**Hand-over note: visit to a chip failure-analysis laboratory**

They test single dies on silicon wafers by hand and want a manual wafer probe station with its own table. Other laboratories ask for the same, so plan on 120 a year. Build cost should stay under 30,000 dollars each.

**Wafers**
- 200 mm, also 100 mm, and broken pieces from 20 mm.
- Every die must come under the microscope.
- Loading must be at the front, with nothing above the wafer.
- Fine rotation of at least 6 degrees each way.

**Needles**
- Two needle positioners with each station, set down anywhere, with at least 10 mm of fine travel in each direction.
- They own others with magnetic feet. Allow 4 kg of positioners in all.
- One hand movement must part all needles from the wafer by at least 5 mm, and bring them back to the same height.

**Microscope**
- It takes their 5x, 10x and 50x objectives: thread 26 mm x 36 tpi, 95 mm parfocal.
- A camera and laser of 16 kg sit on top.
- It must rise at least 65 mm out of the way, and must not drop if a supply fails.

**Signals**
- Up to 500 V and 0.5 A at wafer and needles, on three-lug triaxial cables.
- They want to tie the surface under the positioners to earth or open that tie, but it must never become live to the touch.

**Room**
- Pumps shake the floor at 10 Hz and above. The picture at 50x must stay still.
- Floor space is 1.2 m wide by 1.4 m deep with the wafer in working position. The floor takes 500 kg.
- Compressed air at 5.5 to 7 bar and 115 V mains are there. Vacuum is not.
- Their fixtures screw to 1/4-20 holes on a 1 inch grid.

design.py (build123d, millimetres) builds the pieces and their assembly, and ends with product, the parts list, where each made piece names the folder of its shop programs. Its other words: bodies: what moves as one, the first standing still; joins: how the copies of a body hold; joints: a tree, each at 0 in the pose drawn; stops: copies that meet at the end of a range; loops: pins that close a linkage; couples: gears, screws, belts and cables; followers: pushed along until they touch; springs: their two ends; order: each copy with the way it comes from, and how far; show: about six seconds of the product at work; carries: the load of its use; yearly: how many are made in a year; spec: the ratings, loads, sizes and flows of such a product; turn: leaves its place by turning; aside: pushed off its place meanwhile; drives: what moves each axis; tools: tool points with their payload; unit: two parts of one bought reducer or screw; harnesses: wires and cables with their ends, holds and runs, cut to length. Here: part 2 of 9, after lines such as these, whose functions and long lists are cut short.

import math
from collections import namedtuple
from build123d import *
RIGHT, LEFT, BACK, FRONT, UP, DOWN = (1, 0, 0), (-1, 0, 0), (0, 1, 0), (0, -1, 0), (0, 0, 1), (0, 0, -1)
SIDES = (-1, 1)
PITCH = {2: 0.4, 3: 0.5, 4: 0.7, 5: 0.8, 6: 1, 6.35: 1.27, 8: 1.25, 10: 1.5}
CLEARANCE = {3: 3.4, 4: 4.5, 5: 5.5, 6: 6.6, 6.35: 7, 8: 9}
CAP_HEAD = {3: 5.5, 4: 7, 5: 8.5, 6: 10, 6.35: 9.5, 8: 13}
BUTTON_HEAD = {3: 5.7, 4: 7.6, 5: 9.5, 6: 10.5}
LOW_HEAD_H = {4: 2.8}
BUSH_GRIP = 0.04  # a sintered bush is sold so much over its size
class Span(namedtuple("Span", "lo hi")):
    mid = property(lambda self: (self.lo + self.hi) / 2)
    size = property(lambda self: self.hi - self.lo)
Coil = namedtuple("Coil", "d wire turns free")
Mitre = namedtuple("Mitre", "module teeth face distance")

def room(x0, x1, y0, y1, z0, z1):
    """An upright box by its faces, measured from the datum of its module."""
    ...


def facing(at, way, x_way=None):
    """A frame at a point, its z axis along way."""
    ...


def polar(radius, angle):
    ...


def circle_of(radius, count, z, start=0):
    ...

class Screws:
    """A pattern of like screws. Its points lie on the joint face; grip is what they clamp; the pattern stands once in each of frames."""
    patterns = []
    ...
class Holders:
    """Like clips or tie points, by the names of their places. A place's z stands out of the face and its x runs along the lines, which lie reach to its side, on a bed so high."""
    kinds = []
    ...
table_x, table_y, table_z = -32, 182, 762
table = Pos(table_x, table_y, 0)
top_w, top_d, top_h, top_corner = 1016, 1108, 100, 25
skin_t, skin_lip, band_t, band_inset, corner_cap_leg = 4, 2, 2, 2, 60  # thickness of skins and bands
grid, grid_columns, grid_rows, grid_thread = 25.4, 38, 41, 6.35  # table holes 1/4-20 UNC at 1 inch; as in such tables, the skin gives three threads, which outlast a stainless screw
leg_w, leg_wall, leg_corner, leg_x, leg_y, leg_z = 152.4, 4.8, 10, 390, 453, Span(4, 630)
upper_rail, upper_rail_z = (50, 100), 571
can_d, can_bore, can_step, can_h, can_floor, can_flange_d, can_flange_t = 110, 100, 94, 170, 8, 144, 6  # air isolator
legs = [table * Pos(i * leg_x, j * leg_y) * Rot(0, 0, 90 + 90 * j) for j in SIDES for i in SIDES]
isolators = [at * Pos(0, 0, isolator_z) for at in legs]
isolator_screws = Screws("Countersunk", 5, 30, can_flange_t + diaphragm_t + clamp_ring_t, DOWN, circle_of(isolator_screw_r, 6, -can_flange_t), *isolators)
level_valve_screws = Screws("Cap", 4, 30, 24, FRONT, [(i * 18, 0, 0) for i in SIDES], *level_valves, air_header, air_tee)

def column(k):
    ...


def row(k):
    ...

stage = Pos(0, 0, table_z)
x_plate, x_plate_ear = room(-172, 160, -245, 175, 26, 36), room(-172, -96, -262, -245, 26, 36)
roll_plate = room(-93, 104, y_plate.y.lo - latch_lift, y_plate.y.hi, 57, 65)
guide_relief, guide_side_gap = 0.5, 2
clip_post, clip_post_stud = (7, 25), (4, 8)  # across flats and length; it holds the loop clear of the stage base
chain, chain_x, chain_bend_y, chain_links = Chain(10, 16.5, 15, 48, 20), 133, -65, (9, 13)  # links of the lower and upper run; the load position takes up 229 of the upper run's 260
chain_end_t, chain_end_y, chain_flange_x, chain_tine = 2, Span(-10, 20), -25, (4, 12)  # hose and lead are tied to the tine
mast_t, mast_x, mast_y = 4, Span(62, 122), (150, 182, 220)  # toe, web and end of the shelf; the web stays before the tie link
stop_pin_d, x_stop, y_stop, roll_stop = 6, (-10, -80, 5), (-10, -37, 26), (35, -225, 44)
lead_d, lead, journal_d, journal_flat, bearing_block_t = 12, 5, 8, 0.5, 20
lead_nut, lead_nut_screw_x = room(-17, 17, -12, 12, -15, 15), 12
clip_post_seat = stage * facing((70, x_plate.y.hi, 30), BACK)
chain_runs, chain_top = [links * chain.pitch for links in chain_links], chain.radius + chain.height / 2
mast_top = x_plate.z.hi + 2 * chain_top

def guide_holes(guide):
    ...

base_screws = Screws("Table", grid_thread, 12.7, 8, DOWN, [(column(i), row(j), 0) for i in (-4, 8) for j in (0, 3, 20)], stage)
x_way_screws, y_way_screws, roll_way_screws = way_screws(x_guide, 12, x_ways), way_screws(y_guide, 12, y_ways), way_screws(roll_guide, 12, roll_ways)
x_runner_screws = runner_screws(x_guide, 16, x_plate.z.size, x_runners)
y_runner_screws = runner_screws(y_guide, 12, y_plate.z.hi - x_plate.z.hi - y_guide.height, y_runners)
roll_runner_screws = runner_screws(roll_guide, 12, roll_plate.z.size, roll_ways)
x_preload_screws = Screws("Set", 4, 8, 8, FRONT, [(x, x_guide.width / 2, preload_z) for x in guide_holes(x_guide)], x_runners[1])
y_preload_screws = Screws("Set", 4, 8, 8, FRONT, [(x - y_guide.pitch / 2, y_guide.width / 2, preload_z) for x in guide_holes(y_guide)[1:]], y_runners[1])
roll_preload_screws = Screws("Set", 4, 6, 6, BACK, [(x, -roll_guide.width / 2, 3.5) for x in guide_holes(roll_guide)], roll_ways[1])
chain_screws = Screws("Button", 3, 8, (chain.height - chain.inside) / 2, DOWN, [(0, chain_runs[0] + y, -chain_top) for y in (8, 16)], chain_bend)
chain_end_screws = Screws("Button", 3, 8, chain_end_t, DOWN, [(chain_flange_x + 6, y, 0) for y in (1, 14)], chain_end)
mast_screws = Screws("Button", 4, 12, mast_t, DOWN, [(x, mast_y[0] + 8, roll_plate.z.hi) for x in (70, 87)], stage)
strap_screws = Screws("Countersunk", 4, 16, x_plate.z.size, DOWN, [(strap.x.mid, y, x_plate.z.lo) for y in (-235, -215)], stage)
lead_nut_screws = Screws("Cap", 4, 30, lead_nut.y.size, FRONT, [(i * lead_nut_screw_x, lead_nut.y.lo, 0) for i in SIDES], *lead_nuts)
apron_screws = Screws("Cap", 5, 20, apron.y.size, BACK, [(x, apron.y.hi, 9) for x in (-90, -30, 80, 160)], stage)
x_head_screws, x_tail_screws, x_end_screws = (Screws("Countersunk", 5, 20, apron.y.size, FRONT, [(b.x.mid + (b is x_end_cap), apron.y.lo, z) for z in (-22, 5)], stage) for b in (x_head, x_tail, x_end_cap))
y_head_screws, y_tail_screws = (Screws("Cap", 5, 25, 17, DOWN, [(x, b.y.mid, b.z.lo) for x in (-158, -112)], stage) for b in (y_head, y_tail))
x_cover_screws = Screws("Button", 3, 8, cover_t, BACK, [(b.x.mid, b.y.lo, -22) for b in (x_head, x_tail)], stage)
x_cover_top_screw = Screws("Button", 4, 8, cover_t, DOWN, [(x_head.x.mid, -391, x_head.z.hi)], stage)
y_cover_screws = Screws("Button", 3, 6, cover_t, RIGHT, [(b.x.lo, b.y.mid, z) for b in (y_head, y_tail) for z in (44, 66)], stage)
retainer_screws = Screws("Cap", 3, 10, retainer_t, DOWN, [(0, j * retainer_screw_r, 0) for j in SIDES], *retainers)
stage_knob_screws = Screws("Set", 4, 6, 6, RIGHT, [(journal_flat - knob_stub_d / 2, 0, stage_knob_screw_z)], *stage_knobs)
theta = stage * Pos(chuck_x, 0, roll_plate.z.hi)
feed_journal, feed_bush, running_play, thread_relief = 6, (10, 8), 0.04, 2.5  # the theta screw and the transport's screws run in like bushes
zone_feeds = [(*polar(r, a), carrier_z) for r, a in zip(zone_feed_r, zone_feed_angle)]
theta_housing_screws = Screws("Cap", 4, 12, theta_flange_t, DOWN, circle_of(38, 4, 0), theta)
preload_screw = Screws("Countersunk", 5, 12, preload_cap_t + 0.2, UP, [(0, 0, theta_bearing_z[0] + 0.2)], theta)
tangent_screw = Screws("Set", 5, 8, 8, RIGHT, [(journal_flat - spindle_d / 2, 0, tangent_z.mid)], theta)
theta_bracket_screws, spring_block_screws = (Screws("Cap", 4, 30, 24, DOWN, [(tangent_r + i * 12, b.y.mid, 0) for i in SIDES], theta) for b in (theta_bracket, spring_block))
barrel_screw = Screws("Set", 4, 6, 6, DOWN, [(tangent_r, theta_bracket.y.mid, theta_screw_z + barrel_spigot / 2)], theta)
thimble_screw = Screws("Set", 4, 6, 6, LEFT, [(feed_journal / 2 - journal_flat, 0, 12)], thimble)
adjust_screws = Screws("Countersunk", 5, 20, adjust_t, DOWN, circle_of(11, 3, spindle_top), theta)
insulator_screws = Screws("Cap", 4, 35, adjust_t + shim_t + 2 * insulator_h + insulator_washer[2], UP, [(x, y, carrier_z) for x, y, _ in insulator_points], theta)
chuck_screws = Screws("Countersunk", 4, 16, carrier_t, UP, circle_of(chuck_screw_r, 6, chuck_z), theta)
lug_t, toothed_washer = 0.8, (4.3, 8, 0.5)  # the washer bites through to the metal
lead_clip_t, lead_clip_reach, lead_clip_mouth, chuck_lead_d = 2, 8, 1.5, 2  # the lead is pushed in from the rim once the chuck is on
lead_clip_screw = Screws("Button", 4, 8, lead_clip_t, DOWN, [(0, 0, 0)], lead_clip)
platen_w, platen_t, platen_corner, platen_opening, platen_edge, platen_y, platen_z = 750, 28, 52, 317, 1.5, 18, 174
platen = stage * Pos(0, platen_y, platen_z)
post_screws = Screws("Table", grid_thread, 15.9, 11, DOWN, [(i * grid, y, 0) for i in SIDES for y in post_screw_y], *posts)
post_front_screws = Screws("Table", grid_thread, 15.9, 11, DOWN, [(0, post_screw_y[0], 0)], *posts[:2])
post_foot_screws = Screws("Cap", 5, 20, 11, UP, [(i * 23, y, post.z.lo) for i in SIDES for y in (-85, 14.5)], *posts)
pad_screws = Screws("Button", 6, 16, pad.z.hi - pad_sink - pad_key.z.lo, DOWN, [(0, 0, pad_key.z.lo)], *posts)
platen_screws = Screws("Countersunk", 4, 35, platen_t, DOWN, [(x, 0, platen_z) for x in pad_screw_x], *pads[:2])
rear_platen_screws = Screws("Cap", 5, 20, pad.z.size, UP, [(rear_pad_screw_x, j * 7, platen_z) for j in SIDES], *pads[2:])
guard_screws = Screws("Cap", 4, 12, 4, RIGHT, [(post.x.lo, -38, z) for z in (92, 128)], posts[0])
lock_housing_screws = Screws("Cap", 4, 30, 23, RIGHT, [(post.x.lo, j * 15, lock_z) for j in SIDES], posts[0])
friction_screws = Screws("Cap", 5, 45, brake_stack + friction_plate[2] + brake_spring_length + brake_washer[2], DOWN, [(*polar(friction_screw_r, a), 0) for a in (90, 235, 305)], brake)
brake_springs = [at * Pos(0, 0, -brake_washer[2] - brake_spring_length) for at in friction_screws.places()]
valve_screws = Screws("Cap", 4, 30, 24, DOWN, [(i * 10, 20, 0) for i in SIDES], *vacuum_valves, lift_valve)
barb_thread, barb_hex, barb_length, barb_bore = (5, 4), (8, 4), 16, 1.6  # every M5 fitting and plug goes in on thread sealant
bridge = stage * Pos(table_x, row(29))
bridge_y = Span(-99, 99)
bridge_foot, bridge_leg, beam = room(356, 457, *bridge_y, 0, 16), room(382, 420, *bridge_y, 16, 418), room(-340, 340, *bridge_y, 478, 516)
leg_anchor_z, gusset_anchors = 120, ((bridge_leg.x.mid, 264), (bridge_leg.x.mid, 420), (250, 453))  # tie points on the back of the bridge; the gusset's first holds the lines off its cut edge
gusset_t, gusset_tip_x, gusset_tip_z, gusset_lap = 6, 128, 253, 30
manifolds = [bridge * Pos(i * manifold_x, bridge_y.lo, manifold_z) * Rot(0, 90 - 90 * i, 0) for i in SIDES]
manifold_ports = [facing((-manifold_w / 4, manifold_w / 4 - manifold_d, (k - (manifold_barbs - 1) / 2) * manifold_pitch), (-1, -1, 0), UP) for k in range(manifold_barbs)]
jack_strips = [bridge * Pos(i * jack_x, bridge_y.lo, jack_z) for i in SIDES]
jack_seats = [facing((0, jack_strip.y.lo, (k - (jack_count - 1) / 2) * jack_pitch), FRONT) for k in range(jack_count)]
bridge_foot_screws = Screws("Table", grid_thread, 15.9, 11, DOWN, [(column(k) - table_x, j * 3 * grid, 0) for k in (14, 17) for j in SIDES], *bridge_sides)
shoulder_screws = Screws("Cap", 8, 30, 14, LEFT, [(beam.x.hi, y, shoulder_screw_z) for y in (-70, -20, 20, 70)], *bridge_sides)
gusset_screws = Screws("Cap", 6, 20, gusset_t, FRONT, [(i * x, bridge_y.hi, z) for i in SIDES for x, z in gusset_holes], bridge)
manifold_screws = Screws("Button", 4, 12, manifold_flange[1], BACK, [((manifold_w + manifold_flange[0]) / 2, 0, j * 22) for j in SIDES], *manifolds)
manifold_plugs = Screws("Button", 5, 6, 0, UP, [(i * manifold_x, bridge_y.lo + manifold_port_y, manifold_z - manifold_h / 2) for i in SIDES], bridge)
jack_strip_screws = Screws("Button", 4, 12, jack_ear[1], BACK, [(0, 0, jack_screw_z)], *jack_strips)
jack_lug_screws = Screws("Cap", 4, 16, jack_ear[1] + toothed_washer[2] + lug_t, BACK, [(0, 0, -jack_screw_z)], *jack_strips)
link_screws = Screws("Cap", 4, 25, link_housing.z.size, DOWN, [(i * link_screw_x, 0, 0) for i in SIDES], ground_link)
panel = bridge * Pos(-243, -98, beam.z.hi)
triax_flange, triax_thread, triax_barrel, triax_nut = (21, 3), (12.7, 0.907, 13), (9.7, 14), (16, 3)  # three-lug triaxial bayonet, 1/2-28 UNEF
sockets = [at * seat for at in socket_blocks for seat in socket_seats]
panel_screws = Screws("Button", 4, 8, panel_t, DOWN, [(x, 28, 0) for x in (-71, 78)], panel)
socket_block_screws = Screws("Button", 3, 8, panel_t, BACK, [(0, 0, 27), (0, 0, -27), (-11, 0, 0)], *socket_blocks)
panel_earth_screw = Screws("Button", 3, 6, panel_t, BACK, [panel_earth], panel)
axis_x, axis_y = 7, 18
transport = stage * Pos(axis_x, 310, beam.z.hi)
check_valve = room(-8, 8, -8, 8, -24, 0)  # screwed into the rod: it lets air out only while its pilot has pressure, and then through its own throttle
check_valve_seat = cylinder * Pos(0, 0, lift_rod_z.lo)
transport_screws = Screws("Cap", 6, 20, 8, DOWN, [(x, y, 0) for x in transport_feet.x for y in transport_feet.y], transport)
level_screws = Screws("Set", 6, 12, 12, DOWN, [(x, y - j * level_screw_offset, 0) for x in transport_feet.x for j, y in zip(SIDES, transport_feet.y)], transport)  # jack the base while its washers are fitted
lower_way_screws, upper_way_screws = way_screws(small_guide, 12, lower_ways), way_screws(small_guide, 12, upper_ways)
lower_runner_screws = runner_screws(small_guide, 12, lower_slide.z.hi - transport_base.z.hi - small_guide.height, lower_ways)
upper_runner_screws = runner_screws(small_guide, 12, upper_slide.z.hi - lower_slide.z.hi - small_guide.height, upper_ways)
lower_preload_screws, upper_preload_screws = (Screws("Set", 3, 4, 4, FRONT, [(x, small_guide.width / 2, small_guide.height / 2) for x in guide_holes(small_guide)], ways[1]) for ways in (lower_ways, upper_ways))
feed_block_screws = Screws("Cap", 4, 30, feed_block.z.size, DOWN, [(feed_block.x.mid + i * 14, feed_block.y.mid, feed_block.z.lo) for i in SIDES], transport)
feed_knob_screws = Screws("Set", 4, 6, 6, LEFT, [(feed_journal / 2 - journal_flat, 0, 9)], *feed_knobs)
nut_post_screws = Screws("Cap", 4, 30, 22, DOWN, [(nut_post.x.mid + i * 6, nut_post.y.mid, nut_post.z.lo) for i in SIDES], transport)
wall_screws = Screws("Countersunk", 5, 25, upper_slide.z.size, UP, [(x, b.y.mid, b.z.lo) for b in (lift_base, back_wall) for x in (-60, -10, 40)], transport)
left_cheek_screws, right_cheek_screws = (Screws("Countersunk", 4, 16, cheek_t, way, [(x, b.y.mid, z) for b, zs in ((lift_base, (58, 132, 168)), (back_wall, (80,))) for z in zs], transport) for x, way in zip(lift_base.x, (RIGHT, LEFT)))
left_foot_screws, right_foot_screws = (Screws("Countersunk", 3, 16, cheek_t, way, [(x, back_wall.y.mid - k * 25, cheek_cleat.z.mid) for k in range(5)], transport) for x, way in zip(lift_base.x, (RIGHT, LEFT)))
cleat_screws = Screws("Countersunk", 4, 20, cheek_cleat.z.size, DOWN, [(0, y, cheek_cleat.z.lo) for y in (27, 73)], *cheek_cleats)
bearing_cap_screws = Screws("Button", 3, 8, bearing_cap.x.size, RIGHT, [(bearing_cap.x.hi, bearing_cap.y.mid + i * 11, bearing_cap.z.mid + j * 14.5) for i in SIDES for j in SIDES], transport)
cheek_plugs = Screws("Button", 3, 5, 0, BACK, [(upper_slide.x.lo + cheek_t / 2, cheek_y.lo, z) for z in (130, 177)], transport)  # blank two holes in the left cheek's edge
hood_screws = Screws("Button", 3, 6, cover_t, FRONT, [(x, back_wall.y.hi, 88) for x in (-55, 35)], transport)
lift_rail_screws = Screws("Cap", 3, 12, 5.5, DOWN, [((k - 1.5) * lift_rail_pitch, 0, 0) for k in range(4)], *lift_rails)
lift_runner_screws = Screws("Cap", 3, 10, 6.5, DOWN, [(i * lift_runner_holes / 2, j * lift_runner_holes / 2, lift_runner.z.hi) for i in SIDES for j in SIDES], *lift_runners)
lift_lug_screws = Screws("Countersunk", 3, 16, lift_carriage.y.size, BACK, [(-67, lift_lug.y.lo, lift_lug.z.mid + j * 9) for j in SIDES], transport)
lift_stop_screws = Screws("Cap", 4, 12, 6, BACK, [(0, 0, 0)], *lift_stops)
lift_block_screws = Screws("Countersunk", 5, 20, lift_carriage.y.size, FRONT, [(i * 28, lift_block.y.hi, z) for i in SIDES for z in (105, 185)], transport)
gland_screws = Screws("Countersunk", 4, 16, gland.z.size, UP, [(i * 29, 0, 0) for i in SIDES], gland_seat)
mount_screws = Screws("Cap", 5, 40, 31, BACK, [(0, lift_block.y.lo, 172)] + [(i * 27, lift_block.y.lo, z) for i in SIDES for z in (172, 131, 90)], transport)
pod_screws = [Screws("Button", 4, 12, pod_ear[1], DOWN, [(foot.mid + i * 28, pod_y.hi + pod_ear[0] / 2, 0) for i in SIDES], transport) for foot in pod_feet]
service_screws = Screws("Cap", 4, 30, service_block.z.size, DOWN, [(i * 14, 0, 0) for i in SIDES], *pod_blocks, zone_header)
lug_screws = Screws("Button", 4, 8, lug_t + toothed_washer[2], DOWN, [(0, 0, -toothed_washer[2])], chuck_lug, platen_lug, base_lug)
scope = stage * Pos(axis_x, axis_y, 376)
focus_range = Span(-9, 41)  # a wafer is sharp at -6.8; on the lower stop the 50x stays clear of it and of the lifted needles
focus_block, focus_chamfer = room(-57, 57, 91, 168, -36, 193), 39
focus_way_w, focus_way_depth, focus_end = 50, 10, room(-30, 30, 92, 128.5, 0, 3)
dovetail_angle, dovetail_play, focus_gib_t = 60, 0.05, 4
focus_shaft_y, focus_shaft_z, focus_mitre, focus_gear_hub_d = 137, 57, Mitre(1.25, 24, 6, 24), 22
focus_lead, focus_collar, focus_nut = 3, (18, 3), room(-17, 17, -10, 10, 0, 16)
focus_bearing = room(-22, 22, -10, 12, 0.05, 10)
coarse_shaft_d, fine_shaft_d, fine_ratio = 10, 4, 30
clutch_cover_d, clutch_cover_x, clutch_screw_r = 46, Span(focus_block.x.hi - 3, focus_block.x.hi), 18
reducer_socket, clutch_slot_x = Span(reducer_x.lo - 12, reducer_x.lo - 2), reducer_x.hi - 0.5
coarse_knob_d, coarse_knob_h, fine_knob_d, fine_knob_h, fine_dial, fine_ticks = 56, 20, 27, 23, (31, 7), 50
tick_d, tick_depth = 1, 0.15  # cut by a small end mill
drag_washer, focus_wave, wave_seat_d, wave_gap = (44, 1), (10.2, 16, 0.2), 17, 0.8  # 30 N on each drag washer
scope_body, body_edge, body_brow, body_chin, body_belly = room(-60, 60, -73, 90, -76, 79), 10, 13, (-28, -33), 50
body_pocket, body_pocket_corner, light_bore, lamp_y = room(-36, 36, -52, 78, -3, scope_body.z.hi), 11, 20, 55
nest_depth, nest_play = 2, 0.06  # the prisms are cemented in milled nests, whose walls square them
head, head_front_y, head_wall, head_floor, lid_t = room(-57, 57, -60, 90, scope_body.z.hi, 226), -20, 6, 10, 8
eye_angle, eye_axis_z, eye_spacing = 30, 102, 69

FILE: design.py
# The eyepiece prism has angles of 30, 60 and 90 degrees. The light enters its level hypotenuse square on, returns from the mirrored long face, is wholly reflected by the hypotenuse,
# and leaves the short face square on, along the binocular's axis. It is cemented by the mirror's back to the roof of a tunnel, its bevelled tip against the tunnel's end.
eyepiece_prism, prism_bevel, tunnel_corner, binocular_pilot = 22, 0.8, 6.5, (50, 2)
binocular_plate, prism_housing, eye_tube, dioptre_ring = (112, 56, 6), (47, 56, 60), (42, 84), (47, 99)
pivot_housing = room(-21, 21, 0, 62, 19, 55)
eyepiece_barrel, eyepiece_body, eye_cup = (30, 22), (35, 52), (39, 70)  # 30 mm eyepiece barrel
prism_size, lens, lamp_z, lamp_tube_d, lamp_collar, light_guide_d = 25, (25, 5), 175, 20, (24, 8), 10
prism_nest = room(-(prism_size + nest_play) / 2, (prism_size + nest_play) / 2, -prism_size / 2 - body_pocket_corner, body_pocket.y.hi, body_pocket.z.lo - nest_depth, body_pocket.z.lo)
light_guide_tip, guide_bend_r, guide_bend = Span(25, 68), 50, 70  # the guide's end is bent and potted by its maker
turret_tilt, objective_reach = 18, 103.5
nose_z, nose_d, turret_d, turret_rim_z, turret_boss_r = Span(-76, -63), 108, 104, -93.5, 14
turret_screw, objective_thread, objective_seat_d = (8, 25, 6, 11, 13, 5.5), (26, 0.706, 5), 35  # objective thread 26 mm x 36 tpi
objectives = {"10x": (0, 32, 63), "5x": (-90, 32, 63), "50x": (90, 34, 82)}  # turret station, diameter, length; the 50x works 13 over the wafer
turret_bearing, turret_washer_t, turret_lip_d = (8, 10.6, 16, 5), 2, 14  # two 688 bearings; spacer and sleeve between their rings are matched for preload
turret_pilot, turret_draw, turret_gap = 3, 1, 0.4  # the screw's shoulder is centred in the nosepiece but stops short of the floor, so its head clamps the inner rings
turret_top, turret_screw_z = nose_z.lo - turret_gap, nose_z.lo + turret_pilot
turret_inner_seat = (turret_bearing[0] + 0.1, turret_bearing[1] - 0.1)
turret_bearing_z = Span(turret_screw_z - turret_screw[1] + turret_washer_t, nose_z.lo - turret_washer_t)
turret_spacer_z = Span(turret_bearing_z.lo + turret_bearing[3], turret_bearing_z.hi - turret_bearing[3])
detent_r, detent, detent_ball, detent_stroke = 45, (5, 12), 3, 0.9
detent_gap, detent_dip = 0.1, 0.6  # the plunger is set so far off the ring; in a seat its ball is still pressed in by 0.2
detent_reach, detent_seat_depth = detent_gap + detent_dip, round(detent_dip + detent_ball / 2 * (math.sqrt(2) - 1), 2)
detent_ring = (8, 3)  # the ball runs on a hardened ring, which is bonded in with an objective centred
turret = scope * Rot(turret_tilt, 0, 0)
turret_bearings = [turret * Pos(0, 0, z) for z in (turret_spacer_z.hi, turret_bearing_z.lo)]
focus_axis = scope * facing((0, focus_shaft_y, focus_shaft_z), RIGHT)
focus_drive = Pos(0, focus_shaft_y, focus_shaft_z + focus_mitre.distance)  # on the back of the lead screw's gear
focus_thread = Span(*(focus_bearing.z.hi + focus_collar[1] + z for z in (0, focus_range.size + focus_nut.z.size)))
focus_nut_seat = focus_drive * Pos(0, 0, focus_thread.lo - focus_range.lo)
focus_screw = scope * focus_drive * Rot(0, 0, 90 + 180 / focus_mitre.teeth)
focus_gears = [focus_axis * Pos(0, 0, -focus_mitre.distance), focus_screw * Rot(180, 0, 0)]
coarse_x = focus_block.x.hi + drag_washer[1]
coarse_knobs = [scope * facing((i * coarse_x, focus_shaft_y, focus_shaft_z), (i, 0, 0)) for i in SIDES]
fine_knobs = [at * Pos(0, 0, coarse_knob_h + 0.3) for at in coarse_knobs]
tick_places = circle_of((fine_dial[0] + tick_d) / 2 - tick_depth, fine_ticks, 0, 180 / fine_ticks)
coarse_end, fine_end = coarse_x + coarse_knob_h - 1, coarse_x + coarse_knob_h + 17
detent_seat = turret * Pos(0, detent_r, turret_top + detent_gap)
lamp_port = scope * facing((0, lamp_y, lamp_z), RIGHT)
guide_exit = Pos(0, -guide_bend_r, light_guide_tip.hi) * Rot(guide_bend, 0, 0) * Pos(0, guide_bend_r)
head_floor_z, head_brow = head.z.lo + head_floor, head.z.lo + (head_front_y - head.y.lo) / math.tan(math.radians(eye_angle))
head_pocket, head_pocket_corner = room(head.x.lo + head_wall, head.x.hi - head_wall, head_front_y + head_wall, head.y.hi - head_wall, head_floor_z, head.z.hi), 13
prism_boss, lens_seat = room(-21, 21, head_pocket.y.lo, 16, head_floor_z, 140), (lens[0] + 0.1, lens[1] + 0.5)  # the tunnel runs in this boss
head_wells = [head_pocket._replace(z=Span(prism_boss.z.hi, head.z.hi)), head_pocket._replace(y=Span(prism_boss.y.hi, head_pocket.y.hi)),
              head_pocket._replace(x=Span(head_pocket.x.lo, prism_boss.x.lo)), head_pocket._replace(x=Span(prism_boss.x.hi, head_pocket.x.hi))]
focus_ends = [scope * Pos(0, 0, focus_block.z.lo) * Rot(0, 180, 0), scope * Pos(0, 0, focus_block.z.hi)]
eye_way = Vector(0, *polar(1, 180 - eye_angle))
eye_reach = eye_way.dot(Vector(0, head.y.lo, head.z.lo - eye_axis_z))
eye_axis, eye_slope = facing((0, 0, eye_axis_z), eye_way), math.tan(math.radians(eye_angle))  # z runs from the optical axis along the binocular's axis
prism_rise = eyepiece_prism / 2 * eye_slope  # the hypotenuse lies so far over the crossing of the two axes, and the prism's tip as far behind it
prism_tunnel = room(*(i * (eyepiece_prism / 2 + tunnel_corner) for i in SIDES), -eyepiece_prism / 2 - 1, eyepiece_prism / 2, prism_bevel - prism_rise, eye_reach)
binocular = scope * eye_axis * Pos(0, 0, eye_reach)
eyepieces = [binocular * Pos(i * eye_spacing / 2, 0, dioptre_ring[1]) * Rot(0, 0, 90 - 90 * i) for i in SIDES]
focus_back = focus_block.y.lo + focus_way_depth
focus_channel = room(focus_nut.x.lo - 1, focus_nut.x.hi + 1, focus_block.y.lo, focus_shaft_y + focus_nut.y.lo + 0.5, focus_shaft_z, focus_block.z.hi)
focus_pocket, focus_pocket_corner = room(-25, 25, focus_block.y.lo, focus_shaft_y + focus_bearing.y.hi, 35, 166), 8.5
gear_pocket = focus_pocket._replace(y=Span(focus_block.y.lo, 154.5), z=Span(focus_pocket.z.lo, 77))
focus_block_screws = Screws("Cap", 6, 40, 29, FRONT, [(i * 35, focus_block.y.hi, z) for i in SIDES for z in (30, 84)], scope)
focus_end_screws = Screws("Button", 3, 8, focus_end.z.size, DOWN, [(i * 25, 115, 0) for i in SIDES], *focus_ends)
focus_slide_screws = Screws("Countersunk", 5, 20, focus_back - scope_body.y.hi - 0.3, FRONT, [(i * 16, scope_body.y.hi, z) for i in SIDES for z in (5, 65)], scope)
focus_gib_screws = Screws("Set", 4, 8, 8, LEFT, [(focus_way_w / 2 + focus_gib_t + 2, focus_back - focus_way_depth / 2, focus_block.z.mid + k * 48) for k in range(-2, 3)], scope)
light_guide_screw = Screws("Set", 3, 4, 4, LEFT, [(light_guide_d / 2 - 0.025, 0, head.x.hi + lamp_collar[1] / 2)], lamp_port)
lamp_tube_screw = Screws("Set", 3, 5, 5, FRONT, [(head.x.hi - head_wall / 2, lamp_y + (lamp_tube_d - running_play) / 2, lamp_z)], scope)  # the tube is turned to centre the light, then locked
focus_nut_screws = Screws("Cap", 4, 25, 15.5, FRONT, [(i * lead_nut_screw_x, focus_nut.y.lo, focus_nut.z.mid) for i in SIDES], scope * focus_nut_seat)
focus_bearing_screws = Screws("Cap", 4, 30, focus_bearing.y.size, BACK, [(i * 15, focus_bearing.y.hi, focus_bearing.z.hi / 2) for i in SIDES], scope * focus_drive)
focus_gear_screws = Screws("Set", 4, 6, 6, RIGHT, [(journal_flat - coarse_shaft_d / 2, 0, 3.6)], *focus_gears)
reducer_hub_screw = Screws("Set", 4, 4, 4, RIGHT, [(journal_flat - coarse_shaft_d / 2, 0, reducer_socket.mid)], focus_axis)
clutch_screws = Screws("Countersunk", 3, 10, clutch_cover_x.size, DOWN, circle_of(clutch_screw_r, 4, clutch_cover_x.lo, 45), focus_axis)
coarse_knob_screws = Screws("Set", 4, 6, 6, RIGHT, [(journal_flat - coarse_shaft_d / 2, 0, 7)], *coarse_knobs)
fine_knob_screws = Screws("Set", 3, 4, 4, LEFT, [(fine_shaft_d / 2 - journal_flat, 0, 12)], *fine_knobs)
nose_screws = Screws("Countersunk", 4, 20, nose_z.size - 0.3, UP, [(*polar(30, a), nose_z.hi) for a in (10, 90, 170)], turret)
head_screws = Screws("Cap", 4, 20, head_floor, DOWN, [(i * 43, y, head.z.lo) for i in SIDES for y in (0, 70)], scope)
lid_screws = Screws("Cap", 3, 12, lid_t - 3, DOWN, [(i * 52, y, head.z.hi) for i in SIDES for y in (-15, 85)], scope)
binocular_screws = Screws("Cap", 4, 16, binocular_plate[2] + binocular_pilot[1], DOWN, [(0, j * 20, -binocular_pilot[1]) for j in SIDES], binocular)
eyepiece_screws = Screws("Set", 3, 4, 4, LEFT, [(eyepiece_barrel[0] / 2 - 0.025, 0, -8)], *eyepieces)


def station(angle):
    """An objective's shoulder, in the turret's frame."""
    return Rot(0, 0, angle) * Rot(-turret_tilt, 0, 0) * Pos(0, 0, -objective_reach)


# ---- Positioners. Datum: the middle of the vacuum base, on the platen.
positioners = [stage * Pos(x, -135, platen_z + platen_t) * Rot(0, 0, turn) for x, turn in ((-263, 6), (-177, 4))]
work_r, work_headings = 224, (135, 85)  # at work they stand round the platen's opening and face the optical axis
carry_lift, carry_turns = 20, (170, 120)  # the room that a hand has to carry them there, under the raised microscope
probe_base, probe_y_slide = room(-24, 24, -36, 36, 0, 22), room(-21, 21, -27, 29, 22, 52)
probe_x_slide, probe_x_leg, probe_z_slide = room(-21, 21, -46, 22, 52, 82), room(-21, 21, -46, -29, 28, 52), room(-17, 17, -60, -46, 10, 74)
slide_edge, probe_travel = 1.5, (12.7, 12.7, 11.7)  # Y, X, Z
tongue_w, tongue_h, gib_t, gib_length, gib_at = 24, 5, 2.5, 40, (13, 22, 30)
fine_thread, fine_pitch, fine_depth, fine_wall, fine_length, fine_head, fine_pilot = 4, 0.5, 9, 4, 38, (6, 9), (3, 2)
probe_nut, probe_nut_at, channel_w, channel_depth = room(-4, 4, -5, 5, -12.7, 0.3), 28, 7.6, 13.8
clip, clip_slot, channel_corner, probe_coil = (3.2, 7, 0.6), (4.5, 12.5), 1.6, Coil(6.2, 0.7, 10, 28)
probe_knob_d, probe_knob_h, probe_knob_neck, probe_collar_d, end_play = 26, 11, (9, 10), 14, 0.05
# A wave spring of 12 N, seated on a shim under the clip, draws each screw onto its thrust face; a PTFE washer lies on each side of the wall. The coil, with 7 to 25 N, loads the thread. The knob turns with 0.03 N m.
thrust_washer, screw_wave, clip_shim = (4.3, 9, 0.8), (4.4, 5.8, 1), (4, 8, 0.5)
screw_wave_z = fine_wall + thrust_washer[2]
clip_z = screw_wave_z + screw_wave[2] + clip_shim[2]
probe_spring = Span(clip_z + clip[2], probe_nut_at + probe_nut.x.lo)
clip_groove = Span(probe_spring.lo - clip[2] - end_play, probe_spring.lo)
suction_pad, suction_seal, suction_depth, suction_port = Pos(0, 10), (36, 40, 2), 0.8, (17.5, 7)
suction_groove, suction_groove_d = 1.4, 42  # the ring hugs the groove's inner wall and is stuck to its floor; it is foam, so that the vacuum's 60 N draw the base down onto its metal
# A cross gallery links the two hose ports and draws on the pad through an orifice, so that the release button frees this base alone.
gallery_y, gallery_d, suction_orifice, vent, vent_d = 23, 4.2, 0.5, (10, 12), 3
release_valve_h, release_button, release_stroke = 9, (6, 3), 1.5
arm_plate, arm_clamp = room(-17, 13, -68, probe_z_slide.y.lo, 8, 32), room(-15, -1, -112, -68, 8, 32)
adapter_holes = [facing((i * 13, probe_z_slide.y.lo, z), FRONT) for i in SIDES for z in (38, 52, 70)]  # M3, for other probe holders
arm_d, arm_length, arm_taper, arm_tip_d, arm_pivot_y, arm_z = 8, 86, 14, 5, -102, 19
# The arm is parked level and tilts down to the wafer on a trunnion, which the thumb screw locks. Its shank meets the ends of a slot in the clamp.
trunnion_d, arm_shank_d, arm_shank, arm_tilt, arm_slot_w, arm_slot_depth = 10, 5, Span(-4, 14), 30, 5.1, 8
# At work the needle's shank slopes 8 degrees and its bent tip 43, so the arm ends 44 from the optical axis, outside the swing of the objectives.
needle, needle_tail, needle_angle, needle_at = (0.5, 47), 3, -22, arm_length - 3
needle_point, needle_bend, needle_bend_r = 4, 35, 1.5
thumb_screw, needle_screw = (4, 10, 11, 7), (2, 4, 5.5, 2.5)  # thread, its length, head, its height
probe_jack, probe_jack_stud, probe_jack_at, probe_jack_seat = (6, 7), (3, 4), 21, 3  # takes the 2 mm plug of the probe lead
# The Y knob sits under the X knob on the left, and turns its screw through a pair of mitre gears.
probe_mitre, mitre_y, mitre_entry = Mitre(0.5, 24, 2.5, 14), -18, 1.5
screw_gear_hub_d, knob_gear_hub_d = 9, 7.5
mitre_gap = [(0.5, -1.25), (0.85, 0), (1.55, 1.5)]  # a flank at the heel, in modules: half the gap, and the height over the pitch cone
mitre_pocket, mitre_corner = room(-7, 7, probe_base.y.lo - 5, mitre_y + probe_mitre.distance + thrust_washer[2], 11, probe_base.z.hi + tongue_h), 2.2
probe_walls = [facing((0, mitre_pocket.y.hi, probe_base.z.hi + tongue_h), UP, BACK),
               facing((probe_y_slide.x.lo, -10, probe_y_slide.z.hi + tongue_h), UP, RIGHT),
               facing((0, probe_x_slide.y.lo - tongue_h, probe_x_slide.z.hi), FRONT, DOWN)]
probe_ways = [wall * Pos(-thrust_washer[2], 0) for wall in probe_walls]  # x runs from the thrust face along the screw, z out of the dovetail
probe_axes = [at * way for at in positioners for way in probe_ways]
probe_drives = [at * facing((0, 0, -fine_depth), RIGHT, UP) for at in probe_axes]
knob_axis = facing((probe_base.x.lo, mitre_y, mitre_pocket.z.hi - fine_depth), RIGHT, UP)
knob_wall = -probe_base.x.lo - probe_mitre.distance - end_play
probe_knobs = [at if k % 3 else positioners[k // 3] * knob_axis for k, at in enumerate(probe_drives)]
knob_gears = [at * Pos(0, 0, knob_wall + end_play) for at in probe_knobs[::3]]
screw_gears = [at * Rot(180, 0, 180 / probe_mitre.teeth) for at in probe_drives[::3]]
work_places = [platen * Pos(axis_x, 0) * Rot(0, 0, turn) * Pos(-arm_clamp.x.mid, work_r, platen_t) for turn in work_headings]
probe_arm = facing((arm_clamp.x.mid, arm_pivot_y, arm_z), FRONT)
arm_pivot, thumb_seat = facing(probe_arm.position, RIGHT), Pos(arm_clamp.x.mid, arm_pivot_y, arm_z + (trunnion_d - running_play) / 2)
needle_seat = Pos(0, 0, needle_at) * Rot(needle_angle, 0, 0) * Pos(0, 0, -needle_tail)
needle_clamp, probe_jack_port = facing((needle[0] / 2, 0, needle_at), RIGHT), facing((0, probe_jack_seat, probe_jack_at), BACK)
suction_ports = [facing((i * suction_port[0], probe_base.y.hi, suction_port[1]), BACK) for i in SIDES]
release_port = facing((probe_base.x.hi, vent[1], suction_port[1]), RIGHT)
gibs = [at * Pos(gib_at[k % 3], 0) for k, at in enumerate(probe_axes)]
gib_screws = Screws("Set", 3, 5, 5, FRONT, [(i * 13, tongue_w / 2, -2.4) for i in SIDES], *gibs)
gallery_plugs = Screws("Set", 5, 5, 5, RIGHT, [(probe_base.x.lo + 5, gallery_y, suction_port[1])], *positioners)
knob_gear_screws = Screws("Set", 2, 2, 2, LEFT, [(fine_thread / 2 - journal_flat, 0, 3.5)], *knob_gears)
probe_nut_screws = [Screws("Cap", 3, 8, 4.5, DOWN, [(probe_nut_at, 0, probe_nut.z.hi)], *(at * way for at in positioners)) for way in probe_ways]
arm_screws = Screws("Cap", 3, 8, 4.5, BACK, [(6, arm_plate.y.hi, z) for z in (15, 23)], *positioners)
shank_screws = Screws("Set", 3, 4, 4, DOWN, [(0, 0, arm_shank_d / 2 - journal_flat)], *(at * arm_pivot for at in positioners))

# ---- What lies on the table.
mat = room(-543, -148, -372, 615, 0, 2)
mat_stud = stage * Pos(-528, -358, mat.z.hi)
illuminator, illuminator_fins, illuminator_at = room(-95, 95, -54, 54, 0, 118), 22, stage * Pos(192, 630)
fan_z, fan_gaps, fan_wire, fan_recess = 63, range(10, 35, 6), 1.6, 4  # the fan's guard: rings of wire on four spokes
seam_w, fan_seam_x, pump_seam_x, pump_screw = 0.6, 14, 1.5, (24, 18)  # seams and screw heads of the two cases
guide_screw_d, guide_screw_h = 9, 36  # the thumb screw that holds the light guide in its socket
pump, pump_at = room(-36, 36, -44, 44, 12, 104), stage * Pos(-376, 672)
pump_foot_d, pump_feet = 14, [pump_at * Pos(i * 27, j * 33) for i in SIDES for j in SIDES]  # the pump floats on gel at 12 Hz, a fifth of its stroke rate
earth_bar, earth_bar_at = room(-22, 58, -8, 8, 0, 8), stage * Pos(column(-19), row(40))  # bears on the bare skin; its M6 stud takes the building's earth
earth_ways = {wire: 10 + 7 * k for k, wire in enumerate(("mat", "left strip", "link", "right strip", "base", "panel", "pump"))}  # a screw way for each wire
earth_bar_screw = Screws("Table", grid_thread, 12.7, earth_bar.z.size, DOWN, [(0, 0, 0)], earth_bar_at)
guide_socket, lamp_inlet = facing((illuminator.x.hi + 16, 0, 80), RIGHT), facing((illuminator.x.lo - illuminator_fins, -28, 23), LEFT)
coupler_nose, coupler_body, coupler_key, coupler_relief = (23, 15.5, 17), (25, 17, 26), 4, 18  # IEC 60320 C13, in the lamp's C14 inlet
inlet_pins = [room(x - 1, x + 1, y - 2, y + 2, -coupler_nose[2], length - coupler_nose[2]) for x, y, length in ((-7, 2, 12), (7, 2, 12), (0, -2, 15))]  # the earth pin leads
pump_intake, pump_cord = facing((pump.x.lo - 8, -25, 70), LEFT), facing((pump.x.hi + 8, 34, 30), RIGHT)
pump_earth, pump_stud = facing((pump.x.lo - 4, -20, 24), LEFT), (4, 6)  # earth stud
pump_lug = pump_at * pump_earth * Pos(0, 0, toothed_washer[2])
plug_body, plug_relief, plug_blade, plug_pitch, plug_pin, cord_d = (26, 27, 26), 20, (1.5, 6.35, 17.5), (12.7, 11.9), (4.75, 20.6), 6.2  # NEMA 5-15P
mains_plugs = [facing((x, y, plug_body[1] / 2), RIGHT) for x, y in ((-150, 722), (-220, 672))]
banana_pin, banana_grip, test_pin, test_grip = (4, 16), (8, 26), (2, 6), (5, 18)  # diameter and length; the 2 mm pin suits the probe jacks
banana_plug, test_plug = jack_strips[0] * jack_seats[-1] * Pos(0, 0, 4), stage * facing((-272, -184, mat.z.hi + test_grip[0] / 2), LEFT)
snap_cap, snap_tail = (14, 6), (4.5, 13)
mat_snap = mat_stud * Pos(0, 0, 1.5) * Rot(0, 0, 135)
triax_sleeve, triax_body, triax_boot = (14.5, Span(-8, 6)), (10, 20), (5, 34)
bayonet_z, bayonet_slot, bayonet_turn = Span(-5, -2.9), 28, 45  # the slots for the socket's three lugs, their width and turn in degrees

triax_plug = sockets[-1] * facing((0, 0, 2 - triax_thread[2] - triax_barrel[1]), DOWN)

barbs = {"isolators": [at * facing((0, 0, -can_h), DOWN) for at in isolators],
         "chuck": [theta * facing(p, DOWN) for p in zone_feeds],
         "manifolds": [manifolds[0] * manifold_ports[0], manifolds[1] * manifold_ports[-1]],
         "lift": [check_valve_seat * facing((0, 0, check_valve.z.lo), DOWN)],
         "positioners": [at * port for at in positioners for port in suction_ports][:-1]}
spare_ports = [*(manifolds[0] * port for port in manifold_ports[1:]), *(manifolds[1] * port for port in manifold_ports[:-1]), positioners[1] * suction_ports[1]]

hose_d, hose_grip, earth_d, loop_d = 4, 7, 2.9, 6.6  # the loop is hose and lead in their braid
tie_mount, tie_bridge, tie_slot = room(-6.5, 6.5, -6.5, 6.5, 0, 1), room(-3, 3, -3, 3, 0, 3), room(-1.5, 1.5, -3, 3, 1, 2.2)  # for ties 2.5 wide
anchor_reach, anchor_w, anchor_t = 12, 13, 2.5
p_clip_reach, p_clip_w, p_clip_t = 11, 10, 1.2
guard_length, guard_leg, guard_t = 250, 8, 1.5  # clear angles cover the skin's cut edge where cords, supply hose and light guide cross it
edge_guards = [table * Pos(x, top_d / 2, table_z) for x in (-165, 350)]
hose_clip, hose_clip_reach = room(-6, 6, -6, 13, 0, 8), 8
rail_line_z, leg_line, bridge_line_z = upper_rail_z - 38, (55, 485), 33  # heights of the lines along the frame's rails, past its legs and along the bridge's legs
rail_face_x, rail_face_y, rail_foot_z = leg_x - upper_rail[0] / 2, leg_y - upper_rail[0] / 2, upper_rail_z - upper_rail[1] / 2
SIDE_NAMES = dict(zip(SIDES, ("left", "right")))


def on_grid(i, j, turn=0):
    return stage * Pos(column(i), row(j)) * Rot(0, 0, turn)


def under_rail(x):
    return table * facing((x, leg_y + 10, rail_foot_z), DOWN, BACK)


tie_mounts = Holders("Tie mount", "tie", 0, tie_bridge.z.hi, {
    "spare": stage * facing((149.5, -226.5, x_plate.z.hi), UP, BACK),
    **{f"rear rail {k}": table * facing((x, rail_face_y, rail_line_z), FRONT) for k, x in enumerate((165, 75, -75, -165, -280), 1)},
    **{f"side rail {k}": table * facing((-rail_face_x, y, rail_line_z), RIGHT) for k, y in enumerate((285, 95, -95, -285), 1)},
    **{f"front rail {k}": table * facing((x, -rail_face_y, rail_line_z), BACK) for k, x in enumerate((-250, -70, 70, 160), 1)},
    **{f"leg {k + 1}": at * facing((i * leg_line[0], leg_w / 2, leg_line[1]), BACK) for k, (at, i) in enumerate(zip(legs, (1, -1, -1, 1)))},
    **{f"side band {k}": table * facing((band_inset - top_w / 2, y, table_z - 25), LEFT) for k, y in enumerate((-440, -180, 80, 340), 1)},
    "behind mat": table * facing((10 - top_w / 2, 448, table_z), UP, (1, 1, 0)),
    "rear band": table * facing((-213, top_d / 2 - band_inset, table_z - 45), BACK, UP),
    "behind lamp": table * facing((262, top_d / 2 - band_inset, table_z - 27), BACK, (5, 0, -6)),
    **{f"left foot {k}": bridge * facing((-bridge_leg.x.lo, y, bridge_line_z), RIGHT) for k, y in enumerate((87, 10, -75), 1)},
    "right foot": bridge * facing((bridge_leg.x.lo, -75, bridge_line_z), LEFT),
    "below link": bridge * facing((-bridge_leg.x.lo, -5, 62), RIGHT),
    "riser 1": bridge * facing((-bridge_leg.x.lo - 8.5, bridge_y.hi, 90), BACK, UP),
    "riser 2": bridge * facing((-384, bridge_y.hi + gusset_t, 268), BACK, UP),
    "riser 3": bridge * facing((-340, bridge_y.hi + gusset_t, 390), BACK, (1, 0, 2)),
    "behind panel": panel * facing((48, 135, 0), UP, BACK)})
table_anchors = Holders("Table anchor", "tie", anchor_reach, tie_bridge.z.hi, {
    "earth trunk": on_grid(-18, 36, -90), **{f"earth row {k}": on_grid(i, 27) for k, i in enumerate((-12, -3, 4, 11), 1)}, "base earth": on_grid(-8, 23, 90),
    "lead 1": on_grid(6, 29, -90), **{f"lead {k}": on_grid(i, 30) for k, i in enumerate((1, -5), 2)}, "lead 4": on_grid(-11, 32, -20),
    "supply 1": on_grid(-8, 33, -45), **{f"supply {k}": on_grid(i, 32) for k, i in enumerate((2, 9), 2)}, "supply 4": on_grid(15, 10, -90),
    **{f"vacuum {k}": on_grid(14, j, -90) for k, j in enumerate((12, 16), 1)}, "switch hose": on_grid(17, 21, -100), "chuck hose": on_grid(9, 22, 120), "before lamp": on_grid(10, 35, 215),
    **{f"table edge {k}": on_grid(18, j, -90) for k, j in enumerate((18, 25, 32), 1)}}, ("Table", grid_thread, 12.7, anchor_t))
tie_anchors = Holders("Tie anchor", "tie", anchor_reach, tie_bridge.z.hi, {
    **{f"{side} leg": bridge * facing((i * bridge_leg.x.mid, bridge_y.hi, leg_anchor_z), BACK, DOWN) for i, side in SIDE_NAMES.items()},
    **{f"{side} gusset {k}": bridge * facing((i * x, bridge_y.hi + gusset_t, z), BACK, DOWN if k < 3 else LEFT) for i, side in SIDE_NAMES.items() for k, (x, z) in enumerate(gusset_anchors, 1)},
    "under beam": bridge * facing((85, 25, beam.z.lo), DOWN, BACK),
    "chain foot": stage * facing((chain_x + anchor_reach, 160, x_plate.z.hi), UP, BACK),
    "mast": stage * facing((mast_x.lo + 20, 205, mast_top), UP, BACK),
    "plate": stage * facing((-10, 165, roll_plate.z.hi), UP, LEFT)}, ("Button", 4, 8, anchor_t))
clip_screw = ("Button", 4, 8, 2 * p_clip_t)
cord_clips = Holders("Cord clip", "by", p_clip_reach, p_clip_t, {"pump cord": under_rail(-258), "lamp cord": under_rail(-150)}, clip_screw)
supply_clip = Holders("Supply clip", "by", p_clip_reach, p_clip_t, {"supply rail": under_rail(-215)}, clip_screw)
guide_clip = Holders("Guide clip", "by", p_clip_reach, p_clip_t, {"guide": bridge * facing((bridge_leg.x.hi, 65, 100), RIGHT, FRONT)}, clip_screw)
loop_clip = Holders("Loop clip", "by", p_clip_reach, p_clip_t, {"loop moving": clip_post_seat * Pos(0, 0, clip_post[1])}, clip_screw)
loop_clamp = Holders("Loop clamp", "by", p_clip_reach, p_clip_t, {"loop fixed": on_grid(3, 24)}, ("Table", grid_thread, 12.7, 2 * p_clip_t))
hose_clips = Holders("Hose clip", "by", hose_clip_reach, 0, {f"beam {k}": transport * Pos(p) for k, p in enumerate(((-300, 150), (250, 150), (65, 185), (-75, 185)), 1)}, ("Cap", 4, 16, hose_clip.z.size))


# ---- Features that many pieces share. Each works on the part being built.
def block(r, radius=0, axis="z", mode=Mode.ADD):
    """A block, its edges along axis rounded."""
    u, v, w = {"x": (r.y, r.z, r.x), "y": (r.x, r.z, r.y), "z": r}[axis]
    prism([(u.lo, v.lo), (u.hi, v.lo), (u.hi, v.hi), (u.lo, v.hi)], axis, w, radius, mode)


def recess(r, radius=0, axis="z"):
    block(r, radius, axis, Mode.SUBTRACT)


def prism(corners, axis, span, radius=0, mode=Mode.ADD, at=Location()):
    """An outline in the two other axes, extruded along axis."""
    plane = {"x": Plane.YZ.offset(span[0]), "y": Plane.XZ.offset(-span[1]), "z": Plane.XY.offset(span[0])}[axis]
    plane = Plane(at * plane.location)
    with BuildSketch(plane) as outline:
        Polygon(*corners, align=None)
        if radius:
            fillet(outline.vertices(), radius)
    extrude(outline.sketch, amount=span[1] - span[0], dir=plane.z_dir, mode=mode)


def turned(*profile, mode=Mode.ADD):
    """A profile of (diameter, z), revolved about z."""
    with BuildSketch(Plane.XZ) as half:
        Polygon(*[(d / 2, z) for d, z in profile], align=None)
    revolve(half.sketch, Axis.Z, mode=mode)


def boss(d, z0, z1, *frames, mode=Mode.ADD):
    """A cylinder along the z axis of each frame."""
    with Locations(*[at * Pos(0, 0, (z0 + z1) / 2) for at in frames or [Location()]]):
        Cylinder(d / 2, abs(z1 - z0), mode=mode)


def bore(d, z0, z1, *frames):
    boss(d, z0, z1, *frames, mode=Mode.SUBTRACT)


def groove(radius, width, z0, z1):
    turned((2 * radius - width, z0), (2 * radius + width, z0), (2 * radius + width, z1), (2 * radius - width, z1), mode=Mode.SUBTRACT)


def hexagon(flats, z0, z1, mode=Mode.ADD):
    prism([polar(flats / math.sqrt(3), 60 * k) for k in range(6)], "z", (z0, z1), mode=mode)


def slot(width, start, end, depth, at=Location()):
    """A round-ended slot between two points of a frame's xy plane, cut along its z."""
    run = Vector(end) - Vector(start)
    with BuildSketch(Plane(at)) as outline:
        with Locations(Vector(start) + run / 2):
            SlotCenterToCenter(run.length, width, rotation=math.degrees(math.atan2(run.Y, run.X)))
    extrude(outline.sketch, amount=depth, mode=Mode.SUBTRACT)


def folded(path, thickness, axis, span):
    """Sheet bent along a path of its inner face, which turns clockwise; inside radius one thickness."""
    plane = Plane.YZ.offset(span[0]) if axis == "x" else Plane.XZ.offset(-span[1])
    with BuildSketch(plane) as section:
        with BuildLine():
            FilletPolyline(*path, radius=thickness)
            offset(amount=thickness, side=Side.LEFT)
        make_face()
    extrude(section.sketch, amount=span[1] - span[0], dir=plane.z_dir)


def seats(screws, datum):
    return screws.seats if datum is None else [datum.inverse() * at for at in screws.places()]


def clearance(screws, datum=None, sink=0):
    """Clearance holes, countersunk or counterbored by sink; datum is where the piece stands, if not in the pattern's own frame."""
    d, frames = screws.d, seats(screws, datum)
    bore(CLEARANCE[d], -screws.grip, 0, *frames)
    if screws.kind == "Countersunk":
        with Locations(*frames):
            Cone(d / 2, 1.12 * d, 0.62 * d, align=(Align.CENTER, Align.CENTER, Align.MAX), mode=Mode.SUBTRACT)
    if sink:
        bore(round(2.24 * d, 1) if screws.kind == "Countersunk" else CAP_HEAD[d] + 1, 0, sink, *frames)


def tapped(screws, datum=None, through=0):
    """Tapped holes: blind, three pitches past the screw's tip, or through a wall."""
    if screws.kind == "Set":
        bore(screws.d, -screws.length - 1.5, through, *seats(screws, datum))
    else:
        bore(screws.d, -screws.grip - through if through else -screws.length - 3 * PITCH[screws.d], -screws.grip, *seats(screws, datum))


def adjusters(screws, frames, reach):
    """Holes for set screws that lie deep in a slide: tapped near the tip, and open to a key behind."""
    bore(screws.d, -screws.length - 1.5, 5, *frames)
    bore(CLEARANCE[screws.d], 5, reach, *frames)


def dimples(screws):
    """The seats in a gib for the tips of its set screws, which keep it from creeping."""
    bore(screws.d + 0.2, -screws.length, 0, *screws.seats)


def flat(d, z0, z1, side=-1):
    """The flat on a shaft on which a set screw bears."""
    recess(room(side * d, side * (d / 2 - journal_flat), -d, d, z0, z1))


def stop_groove(pin, way, travel, z0, z1, spare=0):
    """The closed groove in a carriage whose ends meet the stop pin, spare beyond the travel."""
    start, end = (Vector(*pin[:2]) - Vector(way) * (s + k * (0.5 - spare)) for s, k in zip(travel, (1, -1)))
    slot(stop_pin_d + 1, start, end, z1 - z0, Pos(0, 0, z0))


# ---- Standard parts
def make_screw(kind, d, length):
    with BuildPart() as screw:
        tip = [(0, -length), (0.78 * d, -length), (d, 0.11 * d - length)]
        if kind == "Set":
            top, outline = 0, [(d, 0)]
        elif kind == "Countersunk":
            top, outline = 0, [(d, -0.62 * d), (2.24 * d, 0)]
        elif kind == "Button":
            top, outline = 0.55 * d, [(d, 0), (BUTTON_HEAD[d], 0), (BUTTON_HEAD[d], 0.08 * d), (BUTTON_HEAD[d] - 0.3 * d, 0.3 * d), (0.8 * d, 0.55 * d)]
        else:
            top = LOW_HEAD_H[d] if kind == "Low head" else d
            outline = [(d, 0), (CAP_HEAD[d], 0), (CAP_HEAD[d], top - 0.1 * d), (CAP_HEAD[d] - 0.2 * d, top)]
        turned(*tip, *outline, (0, top))
        hexagon({"Set": 0.5, "Cap": 0.8, "Table": 0.8}.get(kind, 0.62) * d, top - 0.45 * d, top, Mode.SUBTRACT)
    return screw.part


def make_ring(inside, outside, height):
    """Washers, bushes, bearing rings and the envelope of a coil spring."""
    with BuildPart() as ring:
        boss(outside, 0, height)
        bore(inside, 0, height)
    return ring.part


def make_bush(inside, outside, length):
    return make_ring(inside, outside + BUSH_GRIP, length)


def make_coil(coil, fitted):
    return make_ring(coil.d - 2 * coil.wire, coil.d, fitted)


def make_disc_spring(disc):
    """As fitted: its outer edge stands on z = 0."""
    with BuildPart() as spring:
        turned((disc.d, 0), (disc.d, disc.t), (disc.bore, disc.fitted), (disc.bore, disc.fitted - disc.t))
    return spring.part


def make_wave_washer(inside, outside, thickness, height):
    """Three waves, at their working height."""
    wave = (height - thickness) / 2
    rims = [Edge.make_spline([(*polar(d / 2, a), wave + polar(wave, 3 * a)[0]) for a in range(0, 360, 10)], periodic=True) for d in (inside, outside)]
    with BuildPart() as washer:
        extrude(Face.make_surface_from_curves(*rims), amount=thickness, dir=UP)
    return washer.part


def make_inner_ring(bearing):
    return make_ring(bearing[0], bearing[1], bearing[3])


def make_outer_ring(bearing):
    return make_ring(bearing[1] + 0.02, bearing[2], bearing[3])


def make_dowel(d, length):
    with BuildPart() as dowel:
        boss(d, 0, length)
        chamfer(dowel.edges().filter_by(GeomType.CIRCLE), d / 10)
    return dowel.part


def make_spring_pin(d, length):
    with BuildPart() as pin:
        turned((0.6 * d, 0), (0.8 * d, 0), (d, -0.75), (d, 0.75 - length), (0.8 * d, -length), (0.6 * d, -length))
        recess(room(-0.06 * d, 0.06 * d, -d, 0, -length, 0))
    return pin.part


def make_o_ring(inside, cord):
    with BuildPart() as ring:
        Torus((inside + cord) / 2, cord / 2)
    return ring.part


def make_ball(d):
    with BuildPart() as ball:
        Sphere(d / 2)
    return ball.part


def make_nut(flats, thread, height):
    with BuildPart() as nut:
        hexagon(flats, 0, height)
        bore(thread, 0, height)
    return nut.part


def make_shoulder_screw(shoulder, length, thread, thread_length, head_d, head_h):
    with BuildPart() as screw:
        boss(thread, -thread_length, 0)
        boss(shoulder - 0.04, 0, length)
        boss(head_d, length, length + head_h)
        hexagon(shoulder / 2, length + 1, length + head_h, Mode.SUBTRACT)
    return screw.part


def make_e_clip():
    with BuildPart() as e_clip:
        add(make_ring(*clip))
        prism([(0, 0), (-clip[1], clip[1] / 2), (-clip[1], -clip[1] / 2)], "z", (0, clip[2]), mode=Mode.SUBTRACT)
    return e_clip.part


def make_barb(shut=False):
    with BuildPart() as barb:
        turned((0, -barb_thread[1]), (barb_thread[0], -barb_thread[1]), (barb_thread[0], 0), (7, 0), (7, 8), (2.6, 9), (2.6, 12), (3.4, 12), (2.4, barb_length), (0, barb_length))
        hexagon(barb_hex[0], 0, barb_hex[1])
        bore(barb_bore, barb_hex[1] if shut else -barb_thread[1], barb_length)
    return barb.part


def make_elbow():
    with BuildPart() as elbow:
        boss(barb_thread[0], -barb_thread[1], 0)
        block(room(-5.5, 5.5, -5.5, 5.5, 0, 10), 1)
        hexagon(7, 10, 13)
        boss(3.2, 0, 14, facing((0, 0, 5), RIGHT))
        bore(barb_bore, -barb_thread[1], 6)
        bore(barb_bore - 0.2, 0, 14, facing((0, 0, 5), RIGHT))
    return elbow.part


def make_lug(hole):
    with BuildPart() as lug:
        boss(8, 0, lug_t)
        block(room(0, 8, -2, 2, 0, lug_t))
        block(room(8, 15, -2, 2, 0, 4), 1.5, "x")
        bore(hole, 0, lug_t)
    return lug.part


def make_hose_clip():
    with BuildPart() as saddle:
        block(hose_clip, 2)
        recess(room(*hose_clip.x, hose_clip_reach - hose_d / 2, hose_clip_reach + hose_d / 2, 0, hose_d))
        clearance(hose_clips.screws)
    return saddle.part


def make_p_clip(d, screws):
    half, loop = p_clip_w / 2, facing((0, p_clip_reach, p_clip_t + d / 2), RIGHT)
    with BuildPart() as p_clip:
        block(room(-half, half, -half, p_clip_reach, 0, 2 * p_clip_t))
        boss(d + 2 * p_clip_t, -half, half, loop)
        bore(d, -half, half, loop)
        clearance(screws)
    return p_clip.part


def make_edge_guard():
    with BuildPart() as guard:
        block(room(-guard_length / 2, guard_length / 2, -guard_leg, guard_t, -guard_leg, guard_t))
        fillet(guard.edges().filter_by(Axis.X).sort_by(Axis((0, 0, 0), (0, 1, 1)))[-1], guard_t)
        recess(room(-guard_length / 2, guard_length / 2, -guard_leg, 0, -guard_leg, 0))
    return guard.part


def make_clip_post():
    (flats, length), (thread, stud) = clip_post, clip_post_stud
    with BuildPart() as spacer:
        hexagon(flats, 0, length)
        boss(thread, -stud, 0)
        bore(thread, length - stud, length)
    return spacer.part


def chain_band(high, wide, mode=Mode.ADD):
    """A band along the middle line of the drag chain. Datum: the centre of its bend."""
    with BuildSketch(Plane.YZ) as side:
        Circle(chain.radius + high / 2)
        Circle(chain.radius - high / 2, mode=Mode.SUBTRACT)
        split(bisect_by=Plane.YZ, keep=Keep.BOTTOM)
        for j, run in zip(SIDES, (chain_runs[0] + chain.pitch, chain_runs[1])):
            with Locations((run / 2, j * chain.radius)):
                Rectangle(run, high)
    extrude(side.sketch, amount=wide / 2, both=True, mode=mode)


def make_drag_chain():
    bend_links = int(math.pi * chain.radius / chain.pitch)
    links = [Pos(0, (k + 0.5) * chain.pitch, j * chain.radius) for j, count in zip(SIDES, chain_links) for k in range(count)]
    links += [Rot(180 * (k + 0.5) / bend_links, 0, 0) * Pos(0, 0, chain.radius) for k in range(bend_links)]
    with BuildPart() as carrier:
        chain_band(chain.height, chain.width)
        chain_band(chain.inside, chain.inside, Mode.SUBTRACT)
        with Locations(*links):
            Box(chain.inside, chain.pitch / 2, 2 * chain.height, mode=Mode.SUBTRACT)  # windows between the cross bars
        recess(room(-chain.inside / 2, chain.inside / 2, chain_runs[0], chain_runs[0] + chain.pitch, -chain.radius, 0))
        clearance(chain_screws)
    return carrier.part


def make_chain_end():
    """The drag chain's moving bracket, which straddles its last link."""
    half, (tine_w, tine_length) = chain.width / 2, chain_tine
    with BuildPart() as bracket:
        block(room(-half - chain_end_t, half + chain_end_t, *chain_end_y, -chain.height, chain_end_t))
        recess(room(-half, half, *chain_end_y, -chain.height, 0))
        block(room(chain_flange_x, 0, *chain_end_y, 0, chain_end_t))
        block(room(-tine_w / 2, tine_w / 2, 0, chain_end_y.hi + tine_length, 0, chain_end_t))
        clearance(chain_end_screws)
    return bracket.part


def make_tie_mount():
    with BuildPart() as mount:
        block(tie_mount, 1)
        block(tie_bridge, 0.5)
        recess(tie_slot)
    return mount.part


def make_tie_anchor(screws):
    half = anchor_w / 2
    with BuildPart() as anchor:
        block(room(-half, half, -half, half, 0, anchor_t), 2)
        with Locations((0, anchor_reach)):
            add(make_tie_mount())
        clearance(screws)
    return anchor.part


def make_lead_clip():
    with BuildPart() as jaws:
        block(room(-5, 5, -5, lead_clip_reach, 0, lead_clip_t))
        loop = facing((0, lead_clip_reach, lead_clip_t), RIGHT)
        boss(2 * lead_clip_t, -5, 5, loop)
        bore(chuck_lead_d, -5, 5, loop)
        recess(room(-5, 5, lead_clip_reach, lead_clip_reach + lead_clip_t, lead_clip_t - lead_clip_mouth / 2, lead_clip_t + lead_clip_mouth / 2))
        clearance(lead_clip_screw)
    return jaws.part


def roller_track(guide, length, mode=Mode.ADD):
    half = guide.roller / math.sqrt(2)
    prism([(half, guide.height / 2), (0, guide.height / 2 + half), (-half, guide.height / 2), (0, guide.height / 2 - half)], "x", (-length / 2, length / 2), mode=mode)


def make_way(guide, stroke=0):
    """The fixed rail of a crossed roller way, with its caged rollers and the end screws that keep the cage in."""
    with BuildPart() as way:
        top = guide.height - guide_relief
        block(room(-guide.length / 2, guide.length / 2, -guide.width / 2, -0.5, 0, top))
        roller_track(guide, guide.length, mode=Mode.SUBTRACT)
        roller_track(guide, guide.cage + stroke)
        boss(guide.roller + 2, 0, 2, *[facing((i * guide.length / 2, -guide.roller, guide.height / 2), (i, 0, 0)) for i in SIDES])
        with Locations(*[(x, -guide.screw_y, top) for x in guide_holes(guide)]):
            CounterBoreHole(CLEARANCE[guide.screw] / 2, CAP_HEAD[guide.screw] / 2 + 0.2, guide.screw + 0.2)
    return way.part
